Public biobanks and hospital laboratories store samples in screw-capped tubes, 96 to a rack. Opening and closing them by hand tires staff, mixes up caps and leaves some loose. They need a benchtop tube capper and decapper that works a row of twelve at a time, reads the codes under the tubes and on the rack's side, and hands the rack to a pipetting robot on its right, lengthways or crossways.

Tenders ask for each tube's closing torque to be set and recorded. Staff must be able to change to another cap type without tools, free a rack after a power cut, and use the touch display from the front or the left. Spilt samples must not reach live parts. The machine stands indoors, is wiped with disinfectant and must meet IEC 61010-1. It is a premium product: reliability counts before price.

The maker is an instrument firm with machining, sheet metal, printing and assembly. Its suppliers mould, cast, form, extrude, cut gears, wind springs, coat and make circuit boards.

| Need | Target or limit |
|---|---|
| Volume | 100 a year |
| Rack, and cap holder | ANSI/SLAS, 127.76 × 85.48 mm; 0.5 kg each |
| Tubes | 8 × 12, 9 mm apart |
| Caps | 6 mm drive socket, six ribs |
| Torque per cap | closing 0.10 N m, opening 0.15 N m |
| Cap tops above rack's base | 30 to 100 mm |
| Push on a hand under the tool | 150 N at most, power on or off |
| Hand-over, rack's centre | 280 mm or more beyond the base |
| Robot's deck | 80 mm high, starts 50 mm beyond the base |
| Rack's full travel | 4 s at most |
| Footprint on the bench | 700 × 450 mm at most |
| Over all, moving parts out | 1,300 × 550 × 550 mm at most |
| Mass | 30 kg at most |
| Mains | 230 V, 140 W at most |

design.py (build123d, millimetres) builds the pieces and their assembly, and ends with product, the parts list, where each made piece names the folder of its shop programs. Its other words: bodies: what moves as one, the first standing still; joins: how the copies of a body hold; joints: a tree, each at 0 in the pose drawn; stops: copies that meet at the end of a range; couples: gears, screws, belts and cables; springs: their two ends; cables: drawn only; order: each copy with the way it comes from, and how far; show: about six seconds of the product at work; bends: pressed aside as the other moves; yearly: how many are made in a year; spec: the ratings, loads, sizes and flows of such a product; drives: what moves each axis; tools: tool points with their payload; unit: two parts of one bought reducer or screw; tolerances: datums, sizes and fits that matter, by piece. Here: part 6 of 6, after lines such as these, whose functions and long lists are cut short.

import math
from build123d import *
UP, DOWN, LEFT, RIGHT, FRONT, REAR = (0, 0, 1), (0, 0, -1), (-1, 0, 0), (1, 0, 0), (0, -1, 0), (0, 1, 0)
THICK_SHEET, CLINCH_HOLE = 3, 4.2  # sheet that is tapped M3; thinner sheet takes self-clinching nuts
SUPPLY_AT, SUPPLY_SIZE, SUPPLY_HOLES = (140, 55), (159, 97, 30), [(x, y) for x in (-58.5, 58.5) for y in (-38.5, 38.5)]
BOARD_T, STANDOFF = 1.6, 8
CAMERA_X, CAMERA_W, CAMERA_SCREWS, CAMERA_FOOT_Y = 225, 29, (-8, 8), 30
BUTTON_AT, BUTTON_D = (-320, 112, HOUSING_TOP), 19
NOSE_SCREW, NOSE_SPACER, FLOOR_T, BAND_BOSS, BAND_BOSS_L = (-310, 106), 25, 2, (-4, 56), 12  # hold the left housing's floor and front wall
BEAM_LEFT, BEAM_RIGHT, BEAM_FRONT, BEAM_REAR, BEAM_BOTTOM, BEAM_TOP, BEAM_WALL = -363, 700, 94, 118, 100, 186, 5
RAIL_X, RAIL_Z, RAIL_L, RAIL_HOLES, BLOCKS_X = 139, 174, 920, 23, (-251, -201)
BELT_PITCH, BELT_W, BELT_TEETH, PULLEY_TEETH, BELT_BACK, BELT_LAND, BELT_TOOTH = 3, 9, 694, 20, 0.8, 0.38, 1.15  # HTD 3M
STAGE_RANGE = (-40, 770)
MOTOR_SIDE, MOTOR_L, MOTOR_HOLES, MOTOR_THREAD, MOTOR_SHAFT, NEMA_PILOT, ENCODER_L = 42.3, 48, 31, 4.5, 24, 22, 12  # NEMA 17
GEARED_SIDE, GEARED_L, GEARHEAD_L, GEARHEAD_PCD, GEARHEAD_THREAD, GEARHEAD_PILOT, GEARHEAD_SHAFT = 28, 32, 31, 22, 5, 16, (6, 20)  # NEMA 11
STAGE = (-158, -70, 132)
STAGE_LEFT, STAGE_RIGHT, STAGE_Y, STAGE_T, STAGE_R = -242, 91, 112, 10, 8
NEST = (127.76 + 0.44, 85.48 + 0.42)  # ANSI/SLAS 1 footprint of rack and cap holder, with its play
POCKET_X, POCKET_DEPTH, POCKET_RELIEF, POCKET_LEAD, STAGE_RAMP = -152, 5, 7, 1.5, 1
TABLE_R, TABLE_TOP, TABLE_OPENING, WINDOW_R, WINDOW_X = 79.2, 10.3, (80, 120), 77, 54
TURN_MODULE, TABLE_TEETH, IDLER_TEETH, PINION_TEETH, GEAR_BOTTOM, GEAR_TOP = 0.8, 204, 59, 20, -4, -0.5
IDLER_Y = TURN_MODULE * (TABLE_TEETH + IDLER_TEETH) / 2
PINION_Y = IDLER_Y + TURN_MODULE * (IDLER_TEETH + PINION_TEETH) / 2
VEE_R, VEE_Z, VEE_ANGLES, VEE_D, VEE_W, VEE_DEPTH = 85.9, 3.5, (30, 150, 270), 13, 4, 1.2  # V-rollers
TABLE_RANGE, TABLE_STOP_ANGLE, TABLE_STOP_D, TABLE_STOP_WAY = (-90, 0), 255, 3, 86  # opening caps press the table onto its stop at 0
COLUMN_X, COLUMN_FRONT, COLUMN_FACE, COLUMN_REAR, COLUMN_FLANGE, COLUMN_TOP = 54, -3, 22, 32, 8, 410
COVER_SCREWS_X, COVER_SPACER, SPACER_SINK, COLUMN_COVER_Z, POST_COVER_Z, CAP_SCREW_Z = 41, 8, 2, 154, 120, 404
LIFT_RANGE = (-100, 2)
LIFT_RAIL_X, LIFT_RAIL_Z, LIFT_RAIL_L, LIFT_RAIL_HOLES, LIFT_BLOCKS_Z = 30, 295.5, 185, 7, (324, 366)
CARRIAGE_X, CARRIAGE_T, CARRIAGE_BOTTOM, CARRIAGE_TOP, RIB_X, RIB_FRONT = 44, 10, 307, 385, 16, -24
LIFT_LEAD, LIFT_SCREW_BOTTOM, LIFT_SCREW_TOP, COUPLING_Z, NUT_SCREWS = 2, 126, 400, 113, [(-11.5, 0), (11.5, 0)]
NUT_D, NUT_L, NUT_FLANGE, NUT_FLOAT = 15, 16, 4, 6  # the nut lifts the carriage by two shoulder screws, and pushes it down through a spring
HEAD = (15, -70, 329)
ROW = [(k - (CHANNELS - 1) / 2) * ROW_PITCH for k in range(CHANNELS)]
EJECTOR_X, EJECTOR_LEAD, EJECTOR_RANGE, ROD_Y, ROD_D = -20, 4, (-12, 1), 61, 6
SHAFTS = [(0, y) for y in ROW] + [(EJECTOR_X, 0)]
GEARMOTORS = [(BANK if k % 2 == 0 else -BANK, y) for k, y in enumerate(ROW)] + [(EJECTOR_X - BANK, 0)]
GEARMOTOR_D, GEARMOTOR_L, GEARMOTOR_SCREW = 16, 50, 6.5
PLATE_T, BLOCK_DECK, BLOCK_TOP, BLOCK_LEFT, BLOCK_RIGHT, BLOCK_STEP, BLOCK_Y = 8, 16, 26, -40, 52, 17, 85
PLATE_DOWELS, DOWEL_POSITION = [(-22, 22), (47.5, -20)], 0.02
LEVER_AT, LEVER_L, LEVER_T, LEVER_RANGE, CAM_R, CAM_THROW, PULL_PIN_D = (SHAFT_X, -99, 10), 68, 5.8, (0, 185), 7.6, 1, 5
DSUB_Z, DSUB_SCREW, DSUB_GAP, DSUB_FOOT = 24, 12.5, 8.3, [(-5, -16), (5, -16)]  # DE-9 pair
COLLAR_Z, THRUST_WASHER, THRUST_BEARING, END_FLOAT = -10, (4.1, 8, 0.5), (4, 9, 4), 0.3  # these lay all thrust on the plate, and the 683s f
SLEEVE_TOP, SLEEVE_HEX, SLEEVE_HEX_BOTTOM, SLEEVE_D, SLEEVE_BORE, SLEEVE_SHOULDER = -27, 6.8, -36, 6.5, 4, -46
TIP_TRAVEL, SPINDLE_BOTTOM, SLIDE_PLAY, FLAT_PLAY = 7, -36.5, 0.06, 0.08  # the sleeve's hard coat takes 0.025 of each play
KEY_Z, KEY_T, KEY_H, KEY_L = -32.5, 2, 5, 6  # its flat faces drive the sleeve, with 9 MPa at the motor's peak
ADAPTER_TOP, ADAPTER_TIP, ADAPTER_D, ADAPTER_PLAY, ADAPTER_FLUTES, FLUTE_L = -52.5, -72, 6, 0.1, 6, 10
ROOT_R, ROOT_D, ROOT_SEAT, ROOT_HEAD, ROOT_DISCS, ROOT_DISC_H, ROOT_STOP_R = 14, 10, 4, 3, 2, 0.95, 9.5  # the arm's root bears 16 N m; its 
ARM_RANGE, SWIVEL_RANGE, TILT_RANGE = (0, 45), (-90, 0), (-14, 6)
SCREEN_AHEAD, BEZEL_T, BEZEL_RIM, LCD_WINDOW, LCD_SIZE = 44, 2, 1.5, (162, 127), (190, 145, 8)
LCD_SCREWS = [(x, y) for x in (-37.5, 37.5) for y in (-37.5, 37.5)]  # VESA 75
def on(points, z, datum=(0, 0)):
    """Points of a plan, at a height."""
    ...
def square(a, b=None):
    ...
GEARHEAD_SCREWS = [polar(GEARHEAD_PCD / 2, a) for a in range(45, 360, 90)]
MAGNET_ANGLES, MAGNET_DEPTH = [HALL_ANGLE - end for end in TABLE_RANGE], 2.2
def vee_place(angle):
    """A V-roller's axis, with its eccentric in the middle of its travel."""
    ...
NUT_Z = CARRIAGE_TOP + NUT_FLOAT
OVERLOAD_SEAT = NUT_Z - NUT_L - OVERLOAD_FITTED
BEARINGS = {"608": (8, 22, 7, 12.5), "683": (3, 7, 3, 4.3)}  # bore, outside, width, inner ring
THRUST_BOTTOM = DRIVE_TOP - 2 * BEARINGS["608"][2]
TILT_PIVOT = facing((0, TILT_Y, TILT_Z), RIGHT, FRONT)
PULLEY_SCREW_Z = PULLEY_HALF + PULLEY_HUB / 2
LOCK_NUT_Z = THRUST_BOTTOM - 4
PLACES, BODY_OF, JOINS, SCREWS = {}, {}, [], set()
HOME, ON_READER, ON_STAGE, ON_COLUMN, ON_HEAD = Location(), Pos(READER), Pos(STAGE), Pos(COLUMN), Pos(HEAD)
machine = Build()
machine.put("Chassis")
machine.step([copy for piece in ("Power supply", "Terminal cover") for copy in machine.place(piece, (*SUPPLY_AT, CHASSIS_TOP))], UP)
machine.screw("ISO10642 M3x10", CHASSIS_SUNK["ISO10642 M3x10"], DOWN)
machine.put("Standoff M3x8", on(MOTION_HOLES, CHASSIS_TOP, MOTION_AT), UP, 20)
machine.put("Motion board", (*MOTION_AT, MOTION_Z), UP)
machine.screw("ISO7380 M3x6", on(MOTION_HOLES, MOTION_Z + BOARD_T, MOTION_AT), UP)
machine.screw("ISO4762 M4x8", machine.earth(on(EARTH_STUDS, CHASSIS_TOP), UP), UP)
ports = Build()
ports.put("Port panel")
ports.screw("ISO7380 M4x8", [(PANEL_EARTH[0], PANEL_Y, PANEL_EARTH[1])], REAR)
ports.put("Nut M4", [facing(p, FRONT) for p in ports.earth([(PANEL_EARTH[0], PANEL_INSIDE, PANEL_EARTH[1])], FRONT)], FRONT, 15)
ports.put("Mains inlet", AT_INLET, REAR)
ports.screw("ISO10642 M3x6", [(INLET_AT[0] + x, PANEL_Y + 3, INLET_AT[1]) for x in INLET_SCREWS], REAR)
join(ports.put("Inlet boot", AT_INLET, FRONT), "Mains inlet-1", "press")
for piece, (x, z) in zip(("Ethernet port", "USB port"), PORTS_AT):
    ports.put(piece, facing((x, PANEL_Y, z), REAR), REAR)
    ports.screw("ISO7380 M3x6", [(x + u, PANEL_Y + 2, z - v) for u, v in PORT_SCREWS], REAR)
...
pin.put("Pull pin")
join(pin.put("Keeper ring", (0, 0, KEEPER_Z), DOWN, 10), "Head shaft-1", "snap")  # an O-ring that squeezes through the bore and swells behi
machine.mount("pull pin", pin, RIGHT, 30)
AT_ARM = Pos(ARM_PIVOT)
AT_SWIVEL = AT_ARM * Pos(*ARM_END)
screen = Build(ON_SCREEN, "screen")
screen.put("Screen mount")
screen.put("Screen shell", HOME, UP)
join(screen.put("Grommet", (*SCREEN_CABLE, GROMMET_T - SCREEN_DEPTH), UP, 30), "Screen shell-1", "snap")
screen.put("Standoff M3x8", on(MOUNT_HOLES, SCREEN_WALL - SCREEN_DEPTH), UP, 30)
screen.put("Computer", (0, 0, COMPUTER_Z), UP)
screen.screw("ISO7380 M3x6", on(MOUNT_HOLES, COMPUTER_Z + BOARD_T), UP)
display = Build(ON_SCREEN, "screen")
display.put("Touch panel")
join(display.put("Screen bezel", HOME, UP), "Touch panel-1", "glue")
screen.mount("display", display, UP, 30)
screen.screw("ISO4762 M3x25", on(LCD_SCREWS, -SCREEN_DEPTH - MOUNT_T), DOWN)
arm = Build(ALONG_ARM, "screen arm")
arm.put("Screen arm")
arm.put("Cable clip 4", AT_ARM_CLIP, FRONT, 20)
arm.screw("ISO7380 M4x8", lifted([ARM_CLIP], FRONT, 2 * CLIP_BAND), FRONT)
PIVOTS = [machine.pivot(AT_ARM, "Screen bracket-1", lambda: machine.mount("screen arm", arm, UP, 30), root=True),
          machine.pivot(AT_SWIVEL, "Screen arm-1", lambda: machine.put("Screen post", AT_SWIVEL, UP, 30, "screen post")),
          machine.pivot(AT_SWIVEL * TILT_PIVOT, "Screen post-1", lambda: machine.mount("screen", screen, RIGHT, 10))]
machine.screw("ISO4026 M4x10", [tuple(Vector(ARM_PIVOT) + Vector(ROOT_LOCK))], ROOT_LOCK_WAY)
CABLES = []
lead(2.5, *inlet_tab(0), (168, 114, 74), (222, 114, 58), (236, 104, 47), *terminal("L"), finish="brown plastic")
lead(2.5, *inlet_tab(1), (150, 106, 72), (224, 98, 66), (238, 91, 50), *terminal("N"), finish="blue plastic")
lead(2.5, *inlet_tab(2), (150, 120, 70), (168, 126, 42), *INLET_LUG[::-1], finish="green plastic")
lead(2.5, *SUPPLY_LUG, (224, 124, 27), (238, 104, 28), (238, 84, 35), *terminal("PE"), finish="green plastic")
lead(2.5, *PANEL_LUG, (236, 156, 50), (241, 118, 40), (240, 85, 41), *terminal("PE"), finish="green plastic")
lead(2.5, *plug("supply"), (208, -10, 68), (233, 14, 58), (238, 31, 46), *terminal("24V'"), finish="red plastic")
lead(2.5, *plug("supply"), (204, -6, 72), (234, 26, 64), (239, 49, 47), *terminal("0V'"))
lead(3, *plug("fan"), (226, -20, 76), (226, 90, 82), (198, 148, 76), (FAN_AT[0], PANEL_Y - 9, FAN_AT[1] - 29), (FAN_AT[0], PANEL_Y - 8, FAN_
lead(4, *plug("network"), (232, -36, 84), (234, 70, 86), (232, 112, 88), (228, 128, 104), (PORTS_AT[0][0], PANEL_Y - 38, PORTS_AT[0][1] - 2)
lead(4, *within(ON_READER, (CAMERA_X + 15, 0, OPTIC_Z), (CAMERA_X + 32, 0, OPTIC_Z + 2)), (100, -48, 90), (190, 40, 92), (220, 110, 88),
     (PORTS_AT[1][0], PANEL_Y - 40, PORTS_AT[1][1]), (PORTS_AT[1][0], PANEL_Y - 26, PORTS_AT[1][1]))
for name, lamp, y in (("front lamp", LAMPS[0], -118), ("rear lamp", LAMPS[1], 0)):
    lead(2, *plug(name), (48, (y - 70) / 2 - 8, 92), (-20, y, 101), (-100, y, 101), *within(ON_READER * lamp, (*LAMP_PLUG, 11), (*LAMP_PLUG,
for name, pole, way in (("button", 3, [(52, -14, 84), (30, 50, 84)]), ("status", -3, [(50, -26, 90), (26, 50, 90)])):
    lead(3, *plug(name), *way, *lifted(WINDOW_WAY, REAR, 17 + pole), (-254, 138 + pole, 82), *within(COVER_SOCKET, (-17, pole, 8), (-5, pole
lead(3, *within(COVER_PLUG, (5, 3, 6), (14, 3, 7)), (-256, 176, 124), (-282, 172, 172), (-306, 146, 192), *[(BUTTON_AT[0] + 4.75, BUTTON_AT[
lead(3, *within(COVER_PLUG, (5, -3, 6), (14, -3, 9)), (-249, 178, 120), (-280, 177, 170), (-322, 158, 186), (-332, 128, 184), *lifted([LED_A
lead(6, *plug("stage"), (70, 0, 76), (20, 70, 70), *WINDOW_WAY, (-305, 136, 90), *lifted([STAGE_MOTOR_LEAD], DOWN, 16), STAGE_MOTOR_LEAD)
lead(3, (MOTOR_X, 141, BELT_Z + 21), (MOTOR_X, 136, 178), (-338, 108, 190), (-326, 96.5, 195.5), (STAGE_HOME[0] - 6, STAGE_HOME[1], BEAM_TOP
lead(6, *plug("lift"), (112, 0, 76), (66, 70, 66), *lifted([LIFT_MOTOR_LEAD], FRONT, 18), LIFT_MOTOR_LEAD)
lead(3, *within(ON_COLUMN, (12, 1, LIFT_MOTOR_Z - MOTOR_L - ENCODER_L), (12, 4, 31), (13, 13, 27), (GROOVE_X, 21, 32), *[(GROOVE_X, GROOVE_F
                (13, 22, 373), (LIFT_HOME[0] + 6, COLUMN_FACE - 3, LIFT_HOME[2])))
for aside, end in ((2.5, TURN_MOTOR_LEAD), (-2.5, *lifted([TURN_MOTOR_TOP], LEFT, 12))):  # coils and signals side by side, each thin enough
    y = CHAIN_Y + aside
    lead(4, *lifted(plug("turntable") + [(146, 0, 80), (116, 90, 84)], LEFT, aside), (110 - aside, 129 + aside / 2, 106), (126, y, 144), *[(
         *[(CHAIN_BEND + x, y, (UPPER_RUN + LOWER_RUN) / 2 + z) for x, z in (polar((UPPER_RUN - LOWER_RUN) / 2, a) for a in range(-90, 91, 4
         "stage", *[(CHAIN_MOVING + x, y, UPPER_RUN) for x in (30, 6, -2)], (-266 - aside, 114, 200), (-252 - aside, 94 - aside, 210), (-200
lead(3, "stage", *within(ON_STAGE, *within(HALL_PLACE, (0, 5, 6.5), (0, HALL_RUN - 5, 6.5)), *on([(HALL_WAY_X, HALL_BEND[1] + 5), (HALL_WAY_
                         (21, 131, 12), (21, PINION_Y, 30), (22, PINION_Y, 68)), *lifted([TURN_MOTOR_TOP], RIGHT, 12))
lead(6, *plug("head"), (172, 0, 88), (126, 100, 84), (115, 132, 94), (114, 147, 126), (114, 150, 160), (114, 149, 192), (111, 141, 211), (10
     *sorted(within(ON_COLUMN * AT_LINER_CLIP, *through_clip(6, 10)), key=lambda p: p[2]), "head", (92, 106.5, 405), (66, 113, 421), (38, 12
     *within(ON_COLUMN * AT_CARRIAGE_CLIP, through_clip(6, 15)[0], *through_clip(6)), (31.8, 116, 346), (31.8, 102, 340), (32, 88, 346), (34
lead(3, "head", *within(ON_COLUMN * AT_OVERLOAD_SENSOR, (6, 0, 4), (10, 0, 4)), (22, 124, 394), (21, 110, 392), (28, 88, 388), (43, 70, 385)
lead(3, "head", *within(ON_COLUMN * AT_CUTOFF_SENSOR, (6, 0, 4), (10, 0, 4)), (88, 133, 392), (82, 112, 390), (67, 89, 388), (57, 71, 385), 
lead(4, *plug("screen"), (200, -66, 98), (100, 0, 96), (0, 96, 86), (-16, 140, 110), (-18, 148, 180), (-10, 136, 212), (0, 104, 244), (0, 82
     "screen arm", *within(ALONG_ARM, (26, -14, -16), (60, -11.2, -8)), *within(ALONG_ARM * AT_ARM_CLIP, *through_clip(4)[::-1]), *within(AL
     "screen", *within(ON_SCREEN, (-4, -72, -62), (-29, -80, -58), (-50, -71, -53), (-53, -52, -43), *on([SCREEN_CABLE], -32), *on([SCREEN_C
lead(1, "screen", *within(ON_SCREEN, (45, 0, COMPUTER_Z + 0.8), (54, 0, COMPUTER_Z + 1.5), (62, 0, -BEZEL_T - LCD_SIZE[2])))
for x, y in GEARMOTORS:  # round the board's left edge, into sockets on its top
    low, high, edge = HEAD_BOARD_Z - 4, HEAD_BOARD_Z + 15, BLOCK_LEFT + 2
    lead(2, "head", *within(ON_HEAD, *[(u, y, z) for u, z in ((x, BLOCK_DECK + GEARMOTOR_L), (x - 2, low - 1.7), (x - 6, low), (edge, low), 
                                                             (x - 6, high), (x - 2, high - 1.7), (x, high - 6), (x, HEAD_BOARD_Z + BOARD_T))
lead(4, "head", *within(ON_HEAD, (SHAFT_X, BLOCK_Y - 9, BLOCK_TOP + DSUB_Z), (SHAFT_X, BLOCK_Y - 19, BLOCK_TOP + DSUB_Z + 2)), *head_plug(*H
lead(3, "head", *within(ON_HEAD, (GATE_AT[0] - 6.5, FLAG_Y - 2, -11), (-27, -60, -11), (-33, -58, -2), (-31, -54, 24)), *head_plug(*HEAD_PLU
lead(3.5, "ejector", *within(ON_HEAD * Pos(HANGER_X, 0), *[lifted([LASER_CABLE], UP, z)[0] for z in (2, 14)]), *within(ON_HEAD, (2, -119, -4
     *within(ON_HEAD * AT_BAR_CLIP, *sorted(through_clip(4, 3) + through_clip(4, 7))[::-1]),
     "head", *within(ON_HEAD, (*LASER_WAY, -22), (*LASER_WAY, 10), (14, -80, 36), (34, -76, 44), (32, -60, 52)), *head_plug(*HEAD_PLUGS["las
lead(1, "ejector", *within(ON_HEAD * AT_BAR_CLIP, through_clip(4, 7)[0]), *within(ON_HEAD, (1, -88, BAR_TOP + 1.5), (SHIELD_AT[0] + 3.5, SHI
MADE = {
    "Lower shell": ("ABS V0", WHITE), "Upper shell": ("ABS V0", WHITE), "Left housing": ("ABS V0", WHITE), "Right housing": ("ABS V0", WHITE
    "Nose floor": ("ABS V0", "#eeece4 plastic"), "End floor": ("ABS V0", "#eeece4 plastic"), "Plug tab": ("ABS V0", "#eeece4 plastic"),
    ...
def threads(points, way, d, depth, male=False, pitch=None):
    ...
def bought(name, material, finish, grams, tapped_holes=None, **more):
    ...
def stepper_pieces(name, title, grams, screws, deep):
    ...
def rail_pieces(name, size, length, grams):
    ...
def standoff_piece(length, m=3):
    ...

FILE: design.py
GEARMOTOR, FOOT, FAN = "DC motor 16 mm, 24 V 0.25 A, with 64:1 planetary gearhead and encoder, 0.15 N m, D shaft 3 x 20", "screw-on rubber buffer 20 x 10 with washer, M4", "axial fan 40 x 40 x 10, 24 V 1 W, 11 m3/h"
LIFT_SCREW, EJECTOR_SCREW = "lead screw Tr10x2 with machined ends and flanged nut", "lead screw 6 x 4, PTFE coated, with machined end and flanged nut"
IDLER, VEE, BUTTON = "toothed idler HTD 3M, 20 teeth, 9 mm belt, with ball bearings, bore 5", "V-groove ball bearing roller 5 x 13 x 4", "panel push button 19 mm, normally closed, momentary, flush, 5 A"
CHAIN = "cable chain 10 x 12 inside, bend radius 20, 29 links with end brackets"
SUPPLY, THRUST = "enclosed power supply 24 V 150 W, 6.5 A, 88 to 264 V, 159 x 97 x 30, with terminal cover", "thrust ball bearing F4-9M, 4 x 9 x 4, 640 N static"
BOUGHT = {
    **{size: {"bought": size, "finish": "stainless steel"} for size in sorted(SCREWS)},
    **{f"Bearing {number} {ring}": {"bought": f"BEARING {number}"} for number in BEARINGS for ring in ("inner", "outer")},
    **stepper_pieces("Stepper 42", "NEMA stepper motor 17, 42 x 48, D shaft 5, 0.55 N m, 1.5 A, with 1000-line encoder", 380, square(MOTOR_HOLES), MOTOR_THREAD),
    **stepper_pieces("Stepper 28", "geared stepper motor, size 11, 0.07 N m, 0.67 A, with 5.18:1 planetary gearhead and encoder, D shaft 6", 210, GEARHEAD_SCREWS, GEARHEAD_THREAD),
    **rail_pieces("Stage", 15, RAIL_L, (975, 59)), **rail_pieces("Lift", 12, LIFT_RAIL_L, (120, 34)),
    "Standoff M3x8": standoff_piece(STANDOFF), "Standoff M3x50": standoff_piece(50), "Standoff M3x60": standoff_piece(60), "Standoff M4x8": standoff_piece(COVER_SPACER, 4),
    "Standoff M4x25": standoff_piece(NOSE_SPACER, 4), "Washer M3": {"bought": "ISO7089 M3", "finish": "stainless steel"},
    "Washer M5": {"bought": "ISO7089 M5"}, "Nut M3": {"bought": "ISO4032 M3"}, "Nut M4": {"bought": "ISO4032 M4"}, "Nut M5": {"bought": "ISO4032 M5"}, "Lock nut": {"bought": "ISO4035 M8x1"},
    **dict.fromkeys(("Bayonet pin", "Guide dowel"), {"bought": "ISO2338 2x6"}),
    "Table stop": {"bought": "ISO2338 3x10"}, "Dowel 5x12": {"bought": "ISO2338 5x12"}, "E-clip": {"bought": "DIN6799 5"}, "Gear clip": {"bought": "DIN6799 2.3"},
    "Friction washer": {"bought": "NYLON M6", "finish": "black plastic"}, "Magnet": {"bought": "MAGNET 3x2"},
    "Clinch nut": {"bought": "CLINCH M3"}, "Spring washer M4": bought("spring lock washer M4, DIN 127 B, 4.1 x 7.6 x 0.9", "spring steel", "zinc steel", 0.2),
    "Stop pin": bought("hardened dowel pin 4 m6 x 12, ISO 8734", "hardened steel", "ground steel", 1.2), "Sensor spacer": bought("plain round spacer 3.2 x 6 x 6", "nickel brass", "nickel", 1),
    "Slide pad": bought("self-adhesive UHMW-PE glide dot, 4 x 0.25", "UHMW-PE", "clear", 0.01),
    "Cam pad": bought("push-in bumper 9 x 4 for a 3.2 hole, polyurethane 70 Shore A", "polyurethane rubber", "black rubber", 0.35),
    "Grommet": bought("rubber grommet for an 8 mm hole, 8 x 5, 1.5 mm panel", "rubber", "black rubber", 0.5),
    "Status lamp": bought("5 mm LED with built-in resistor, green, 24 V 10 mA", "epoxy", "clear", 0.3),
    "Shoulder screw": bought("shoulder screw 6 x 10, M5, ISO 7379, 12.9", "alloy steel 12.9", "blackened steel", 5.9, threads([(0, 0, -2.4)], DOWN, 5, 7.1, True)),
    "Nut screw": bought("shoulder screw 4 x 10, M3, 12.9", "alloy steel 12.9", "blackened steel", 2.1, threads([(0, 0, -1.5)], DOWN, 3, 5.5, True)),
    "Disc spring": bought("disc spring DIN 2093 A, 12.5 x 6.2 x 0.7, 660 N", "spring steel 51CrV4", "blackened steel", 0.5),
    "Root screw": bought("low-head shoulder screw 10 x 12, M8 x 8, head 16 x 3", "alloy steel 10.9", "blackened steel", 14, threads([(0, 0, -ROOT_SEAT - 2)], DOWN, 8, 6, True)),
    "Root spring": bought("disc spring 20 x 10.2 x 0.8 of DIN 2093 series B, pressed from its free 1.35 to 0.95", "spring steel 51CrV4", "blackened steel", 1.5),
    "Thrust washer": bought("polymer thrust washer 4 x 8 x 0.5, 80 MPa", "PEEK with PTFE", "black plastic", 0.03),

    "Thrust bearing": bought(THRUST, "bearing steel", "ground steel", 0.7), "Thrust bearing washer": bought(THRUST, "bearing steel", "ground steel", 0.4),
    "Rubber foot": bought(FOOT, "rubber", "black rubber", 2.8), "Foot washer": bought(FOOT, "zinc steel", "zinc steel", 0.6),
    "Rod bush": bought("wrapped composite bush 6 x 8 x 6", "mild steel strip with sintered bronze and PTFE lining", "tin-plated steel", 1),
    "Power supply": bought(SUPPLY, "aluminium", "aluminium", 480, threads(on(SUPPLY_HOLES, 0), UP, 3, 3)), "Terminal cover": bought(SUPPLY, "pc", "clear", 3),
    "Inlet boot": bought("insulating boot for a C14 inlet with switch", "soft PVC", "black rubber", 8),
    **{f"Cover {half}": bought(f"self-aligning drawer connector, {half}, 4 poles, 3 A", "pbt", "black plastic", 3) for half in ("socket", "plug")},
    "Mains inlet": bought("IEC appliance inlet with switch and fuse T2.5 A, C14, 10 A, screwed", "pa6", "black plastic", 30),
    "Ethernet port": bought("RJ45 panel feed-through socket, D size", "zinc", "black plastic", 22), "USB port": bought("USB-B panel feed-through socket, D size", "zinc", "black plastic", 22),
    "Fan frame": bought(FAN, "pbt, glass-filled", "black plastic", 10), "Fan rotor": bought(FAN, "pbt, glass-filled", "dark grey plastic", 7),
    "Earth terminal": bought("earth lug M4, crimped, 1.5 mm2", "copper", "tin", 0.7),
    "Camera": bought("USB 2.0 camera, 10 megapixel, 5 V 2 W, with 12 mm lens", "aluminium", "black paint", 130, threads([(x, CAMERA_W / 2, 0) for x in CAMERA_SCREWS], FRONT, 3, 5)),
    "Mirror": bought("first-surface mirror 100 x 120 x 3", "glass", "chrome", 90), "Side mirror": bought("first-surface mirror 50 x 10 x 1", "glass", "chrome", 1.3),
    "Window": bought("window glass 132 x 150 x 3, anti-reflection coated", "glass", "clear", 148),
    "Stop button": bought(BUTTON, "stainless steel 304", "stainless steel", 25, threads([(0, 0, 0)], DOWN, BUTTON_D, 16, True, 1)),
    "Button nut": bought("nut M19 x 1 for a panel button", "nickel brass", "nickel", 4, threads([(0, 0, 0)], UP, BUTTON_D, 3, pitch=1)),
    "Pulley": bought("timing pulley HTD 3M, 20 teeth, 9 mm belt, bore 5", "aluminium 6061", "aluminium", 10, threads([(7, 0, PULLEY_SCREW_Z)], LEFT, 3, 4.5)),
    "Idler hub": bought(IDLER, "bearing steel", "ground steel", 5), "Idler pulley": bought(IDLER, "aluminium 6061", "aluminium", 7),
    "Belt": bought(f"timing belt HTD 3M, 9 wide, endless, {BELT_TEETH * BELT_PITCH} long, {BELT_TEETH} teeth", "rubber", "#8a7548 rubber", 45, flexible=True),
    "Cable chain": bought(CHAIN, "pa6", "black plastic", 72, flexible=True),
    "Chain end": bought(CHAIN, "pa6", "black plastic", 3),
    "Stage sensor": bought("inductive proximity sensor 8 x 8 x 23, sensing upward, 24 V NPN, range 2.5", "pbt", "dark grey plastic", 6),
    "Lift sensor": bought("inductive proximity sensor 8 x 8 x 23, sensing at its tip, 24 V NPN, range 2.5", "pbt", "dark grey plastic", 6),
    "Overload sensor": bought("inductive proximity sensor 8 x 8 x 23 for all metals, sensing sideways, 24 V NPN, range 2.5", "pbt", "dark grey plastic", 6),
    "Hall switch": bought("Hall switch 4 x 4 x 10, potted, 5 V", "pbt", "black plastic", 1),
    "V-roller hub": bought(VEE, "bearing steel", "ground steel", 0.7), "V-roller": bought(VEE, "bearing steel", "ground steel", 2.2),
    "Lift screw": bought(LIFT_SCREW, "stainless steel", "stainless steel", 135, threads([(0, 0, LOCK_NUT_Z - 4)], UP, 8, 9, True, 1)),
    "Lift nut": bought(LIFT_SCREW, "bronze", "bronze", 25), "Coupling": bought("bellows shaft coupling 18 x 24, bores 5 and 6, clamp hubs", "aluminium", "aluminium", 13),
    "Ejector screw": bought(EJECTOR_SCREW, "stainless steel", "blackened steel", 11), "Ejector nut": bought(EJECTOR_SCREW, "acetal", "black plastic", 3),
    "Gearmotor": bought(GEARMOTOR, "steel", "nickel", 42, threads([(s * GEARMOTOR_SCREW, 0, 0) for s in (-1, 1)], DOWN, 2, 4)),
    "Gearmotor shaft": bought(GEARMOTOR, "steel", "ground steel", 3),
    "Light gate": bought("slotted optical switch, 4 mm gap, 3.3 to 5 V", "pc", "black plastic", 1),
    "Laser sensor": bought("retro-reflective laser sensor, class 1, 24 V 0.5 W, 12 x 16 x 32", "abs", "#a8281c plastic", 12),
    "Reflector": bought("self-adhesive micro-prism reflector 10 x 10", "acrylic", "#b9bcb8 plastic", 0.06),
    "Cable clip 4": bought("stainless cable clamp for 4 mm, M4", "stainless steel 304", "stainless steel", 2), "Cable clip 6": bought("black nylon cable clamp for 6 mm, M4", "pa6", "black plastic", 0.6),
    "Head plug": bought("D-sub plug DE-9, solder cups, 5 A", "zinc steel", "zinc steel", 6), "Head socket": bought("D-sub socket DE-9 with float bushes, solder cups, 5 A", "zinc steel", "zinc steel", 6),
    "Socket hood": bought("D-sub hood DE-9 with cable clamp and M2.5 nuts", "abs", "black plastic", 7, threads([(0, s * DSUB_SCREW, -THICK_SHEET) for s in (-1, 1)], DOWN, 2.5, 6)),
    "Keeper ring": {"bought": "ORING 3.5x1"},
    "Touch panel": bought("8 inch TFT touch panel, 12 V 4 W, 190 x 145 x 8", "glass", "#2c2e31 plastic", 330, threads(on(LCD_SCREWS, -BEZEL_T - LCD_SIZE[2]), UP, 3, 6)),
    "Computer": bought("single-board computer with display output and Ethernet, 24 V 6 W", "FR4", "green plastic", 55),
}


def point(datum, x=0, y=0, z=0):
    return [round(c, 3) for c in (datum * Pos(x, y, z)).position]


def joint(name, kind, on_body, at, axis, span=None, moves=None, **more):
    return {"name": name, "type": kind, "on": on_body, "moves": moves or name, "at": at, "axis": list(axis), **({"range": list(span)} if span else {}), **more}


def stops(name, span, low, high):
    return [{"joint": name, "at": at, "between": pair} for at, pair in zip(span, (low, high))]


SCREEN_JOINTS = [("screen arm", "frame", AT_ARM, UP, ARM_RANGE, "Screen arm-1"), ("screen post", "screen arm", AT_SWIVEL, UP, SWIVEL_RANGE, "Screen post-1"),
                 ("screen", "screen post", AT_SWIVEL * TILT_PIVOT, RIGHT, TILT_RANGE, "Screen mount-1")]
UNDER_HEAD, POCKET_UNDER_HEAD = HEAD[0] - STAGE[0], HEAD[0] - STAGE[0] - POCKET_X  # stage travel that brings rack and cap holder under the row


def spin(angle):
    return {name: angle for name in SPINDLES}


product = {
    "name": "Benchtop tube capper and decapper with code reader and extended rail",
    "yearly": 100,
    "pieces": {**{name: {"folder": name.lower().replace(" ", "_"), "material": material, "finish": finish} for name, (material, finish) in MADE.items()}, **BOUGHT},
    "bodies": {body: [copy for copy, its in BODY_OF.items() if its == body] for body in dict.fromkeys(BODY_OF.values())},
    "joins": JOINS,
    "joints": [
        joint("stage", "slide", "frame", [BLOCKS_X[0], BEAM_FRONT - 5, RAIL_Z], RIGHT, STAGE_RANGE),
        joint("belt pulley", "hinge", "frame", point(STAGE_MOTOR), FRONT), joint("belt idler", "hinge", "frame", point(AT_IDLER), FRONT),
        joint("support roller", "hinge", "frame", point(AT_ROLLER, z=5), FRONT), joint("fan", "hinge", "frame", point(FAN_PLACE, z=5), FRONT),
        joint("turntable", "hinge", "stage", point(ON_STAGE, z=VEE_Z), UP, TABLE_RANGE, after={"stage": UNDER_HEAD}),
        joint("turn idler", "hinge", "stage", point(ON_STAGE, 0, IDLER_Y, -2), UP), joint("turn pinion", "hinge", "stage", point(ON_STAGE, 0, PINION_Y, STAGE_T), UP),
        *[joint(body, "hinge", "stage", point(ON_STAGE * vee_place(a), z=VEE_Z), UP) for body, a in zip(VEES, VEE_ANGLES)],
        joint("lift", "slide", "frame", point(ON_COLUMN, LIFT_RAIL_X, COLUMN_FACE - 4, LIFT_BLOCKS_Z[0]), UP, LIFT_RANGE, "head"),
        joint("overload", "slide", "head", point(ON_COLUMN, z=CARRIAGE_TOP - 5), UP, (-NUT_FLOAT, 0), "lift nut"),
        joint("lift screw", "hinge", "frame", point(ON_COLUMN, z=THRUST_BOTTOM), UP),
        joint("lever", "hinge", "head", point(ON_HEAD, *LEVER_AT), LEFT, LEVER_RANGE, holds_by=["Head lever-1", "Cam pad-1"]),
        *[joint(body, "hinge", "head", point(ON_HEAD, *at), UP) for body, at in zip(TURNING, SHAFTS)],
        *[joint(body, "hinge", "head", point(ON_HEAD, *at, BLOCK_DECK), UP) for body, at in zip(DRIVING, GEARMOTORS)],
        *[joint(tip, "slide", spindle, point(ON_HEAD, 0, y, KEY_Z), UP, (0, TIP_TRAVEL)) for tip, spindle, y in zip(TIPS, SPINDLES, ROW)],
        joint("ejector", "slide", "head", point(ON_HEAD, 0, ROD_Y), UP, EJECTOR_RANGE),
        *[joint(name, "hinge", base, point(place), axis, span, holds_by=[washer, eye]) for (name, base, place, axis, span, eye), (_, washer) in zip(SCREEN_JOINTS, PIVOTS)],
    ],
    "stops": [
        *stops("stage", STAGE_RANGE, *[["Belt clamp-1", buffer] for buffer in STAGE_BUFFERS]),
        *stops("turntable", TABLE_RANGE, *[["Table stop-1", "Stage-1"]] * 2),
        *stops("lift", LIFT_RANGE, *[["Lift carriage-1", buffer] for buffer in LIFT_BUFFERS]),
        *stops("overload", (-NUT_FLOAT, 0), ["Lift nut-1", "Lift carriage-1"], ["Lift nut-1", "Nut screw-1"]),
        *stops("ejector", EJECTOR_RANGE, ["E-clip-3", "Head block-1"], ["E-clip-1", "Head plate-1"]),
        *[stop for k, tip in enumerate(TIPS) for stop in stops(tip, (0, TIP_TRAVEL), *[[sleeves[k], f"Drive key-{k + 1}"]] * 2)],
        *[stop for (name, *_, span, eye), (pin, _) in zip(SCREEN_JOINTS, PIVOTS) for stop in stops(name, span, [eye, pin], [eye, pin])],
    ],
    "couples": [
        {"follows": "belt pulley", "drive": "stage", "ratio": 360 / (PULLEY_TEETH * BELT_PITCH), "between": ["Pulley-1", "Belt clamp-1"], "belt": "Belt-1"},
        {"follows": "belt idler", "drive": "belt pulley", "between": ["Idler pulley-1", "Pulley-1"], "belt": "Belt-1"},
        {"follows": "turn idler", "drive": "turntable", "ratio": -TABLE_TEETH / IDLER_TEETH, "between": ["Idler gear-1", "Turntable-1"]},
        {"follows": "turn pinion", "drive": "turn idler", "ratio": -IDLER_TEETH / PINION_TEETH, "between": ["Pinion-1", "Idler gear-1"]},
        {"follows": "lift screw", "drive": "lift", "ratio": -360 / LIFT_LEAD, "between": ["Lift screw-1", "Lift nut-1"], "unit": True},
        {"follows": "ejector screw", "drive": "ejector", "ratio": -360 / EJECTOR_LEAD, "between": ["Ejector screw-1", "Ejector nut-1"], "unit": True},
        *[{"follows": rotor, "drive": shaft, "ratio": -1, "between": [motor_gears[k], f"Head gear-{k + 1}"]} for k, (rotor, shaft) in enumerate(zip(DRIVING, TURNING))],
    ],
    "springs": [*[{"copy": spring, "from": [spindle, point(ON_HEAD, 0, y, COLLAR_Z)], "to": [tip, point(ON_HEAD, 0, y, SLEEVE_TOP)]}
                  for spring, spindle, tip, y in zip(springs, SPINDLES, TIPS, ROW)],
                {"copy": "Overload spring-1", "from": ["head", point(ON_COLUMN, z=OVERLOAD_SEAT)], "to": ["lift nut", point(ON_COLUMN, z=NUT_Z - NUT_L)]}],

    # The lift's driver gives 0.42 A on the way down and 0.85 A on the way up: 0.15 and 0.31 N m, which is 150 and 300 N on a dry screw and more on a greased one.
    #   What the tips press with is set by the overload spring: the nut leaves its seat at 116 N, and at 122 N its sensor blocks the way down and the head backs off.
    #   Should that sensor fail, the second one cuts all drives at 128 N.
    #   Without power, the head can still be pushed up by the rest of the nut's float, against 134 N at most.
    # The turntable's gearing, 52.8:1, holds the torque of all twelve spindles at once.
    "drives": [
        {"joint": "stage", "by": ["Stepper 42-2", "Stepper 42 shaft-2"], "rated": 27, "peak": 50, "speed": 300},
        {"joint": "turntable", "by": ["Stepper 28-1", "Stepper 28 shaft-1"], "rated": 2.2, "peak": 2.8, "speed": 90},
        {"joint": "lift", "by": ["Stepper 42-1", "Stepper 42 shaft-1"], "rated": 150, "peak": 300, "speed": 40},
        {"joint": "ejector", "by": [motors[-1], motor_shafts[-1]], "rated": 100, "peak": 130, "speed": 10},
        *[{"joint": name, "by": [motors[k], motor_shafts[k]], "rated": 0.13, "peak": 0.18, "speed": 900} for k, name in enumerate(SPINDLES)],
    ],
    "tools": [{"on": "Stage-1", "at": point(ON_STAGE, POCKET_X, 0, STAGE_T), "payload_kg": 0.5}, {"on": "Turntable-1", "at": point(ON_STAGE, z=TABLE_TOP), "payload_kg": 0.5},
              {"on": "Ejector bar-1", "at": point(ON_HEAD, z=ADAPTER_TIP), "payload_kg": 0.05}],
    "bends": [["Cam pad-1", "Head lever-1"], *[["Cable chain-1", copy] for copy in ["Chain end-1", "Tow plate-1"] + CHAIN_END_SCREWS]],
    # Mains, 88 to 264 V, 1.6 A: inlet with switch and T2.5 A fuse, then L and N to the supply. The inlet's earth goes to its own stud on the chassis;
    #   a second stud earths the supply, and from there the port panel.
    #   The inlet's tabs lie under a boot, and the supply's terminals under their cover.
    # 24 V, 6.5 A: supply to the motion board, where each branch has its fuse:
    #   drives, 5 A, through the soft start and the stop relay: stage and turntable have a DRV8825 each (1.5, 0.67 A), the lift a TMC2226 whose shunts and reference fix its
    #     current; one cable an axis with both coils, encoder and home sensor; the turntable has two, coils and signals, through the chain
    #   head's motors, 4 A, behind the same relay: through the D-sub, with RS-485, to a DRV8870 with shunt for each of the 13 motors (0.25 A)
    #   logic, 0.5 A: both converters and the laser, which stay alive in a stop; encoders, laser and light gate are on the head board's inputs
    #     the lift's overload sensor joins the head's cable in the socket's hood, and has its ninth core; tripped or broken, it blocks the lift's steps down
    #     the second overload sensor joins it there too, and has a tenth core, spliced in the hood; its output is in series with the stop button's contact,
    #     so that, tripped or cut off, it acts as the button does
    #   screen, 1.1 A: its computer, with serial link and Ethernet, feeds the panel
    #   small loads, 0.5 A: home sensors, the relay's coil, and on transistors two lamps (25 mA each), the status lamp (10 mA) and the fan (40 mA)
    #   stop button: normally closed, in series with the relay's coil, through the cover's plug. The relay holds itself, so a press, a broken lead or an open
    #     cover cuts all 16 drives until the user starts them again on the screen. The same contact turns off the soft start's transistor, in series with the
    #     relay, disables the stepper drivers, and is read by the controller, which tries relay and transistor each alone before every start.
    #     The relay closes without current; the transistor then charges the drives' capacitors with 2.7 A.
    # 5 V, 1 A: converter on the motion board, for its controller, encoders and Hall switch. 3.3 V, 0.5 A: converter on the head board, for its
    #   controller, encoders and light gate. The camera takes 5 V from the host's USB.
    "cables": CABLES,
    "order": machine.steps,
    # Two round dowels line up the bearings' seats in the head's plate and block.
    "tolerances": {piece: {"features": [{"at": [x, y, z], "position": DOWEL_POSITION} for x, y in PLATE_DOWELS]} for piece, z in (("Head plate", -PLATE_T / 2), ("Head block", PLATE_T / 2))},
    "show": [
        {"move": {"stage": UNDER_HEAD}, "seconds": 0.8}, {"move": {"turntable": TABLE_RANGE[0]}, "seconds": 0.7}, {"move": {"turntable": 0}, "seconds": 0.7},
        {"move": {"lift": -70}, "seconds": 0.7}, {"move": {"lift": -62, **spin(720)}, "seconds": 0.9, "steady": True}, {"move": {"lift": -30}, "seconds": 0.4},
        {"move": {"stage": POCKET_UNDER_HEAD}, "seconds": 0.6}, {"move": {"lift": -85}, "seconds": 0.5}, {"move": {"ejector": EJECTOR_RANGE[0]}, "seconds": 0.4},
        {"move": {"lift": 0, "ejector": 0}, "seconds": 0.6}, {"move": {"stage": 760}, "seconds": 1.2},
    ],
    "spec": {"grams": 26000, "volts": 230, "watts": 140, "size": [None, 380, None],
             "loads": [{"on": "Stage-1", "newtons": 10, "way": list(DOWN), "at": point(ON_STAGE, POCKET_X, 0, STAGE_T)},
                       {"on": "Turntable-1", "newtons": 150, "way": list(DOWN), "at": point(ON_STAGE, NEST[1] / 2 - 1, 0, TABLE_TOP)},
                       {"on": "Head plate-1", "newtons": 150, "way": list(UP), "at": point(ON_HEAD, z=-PLATE_T)}]},
}
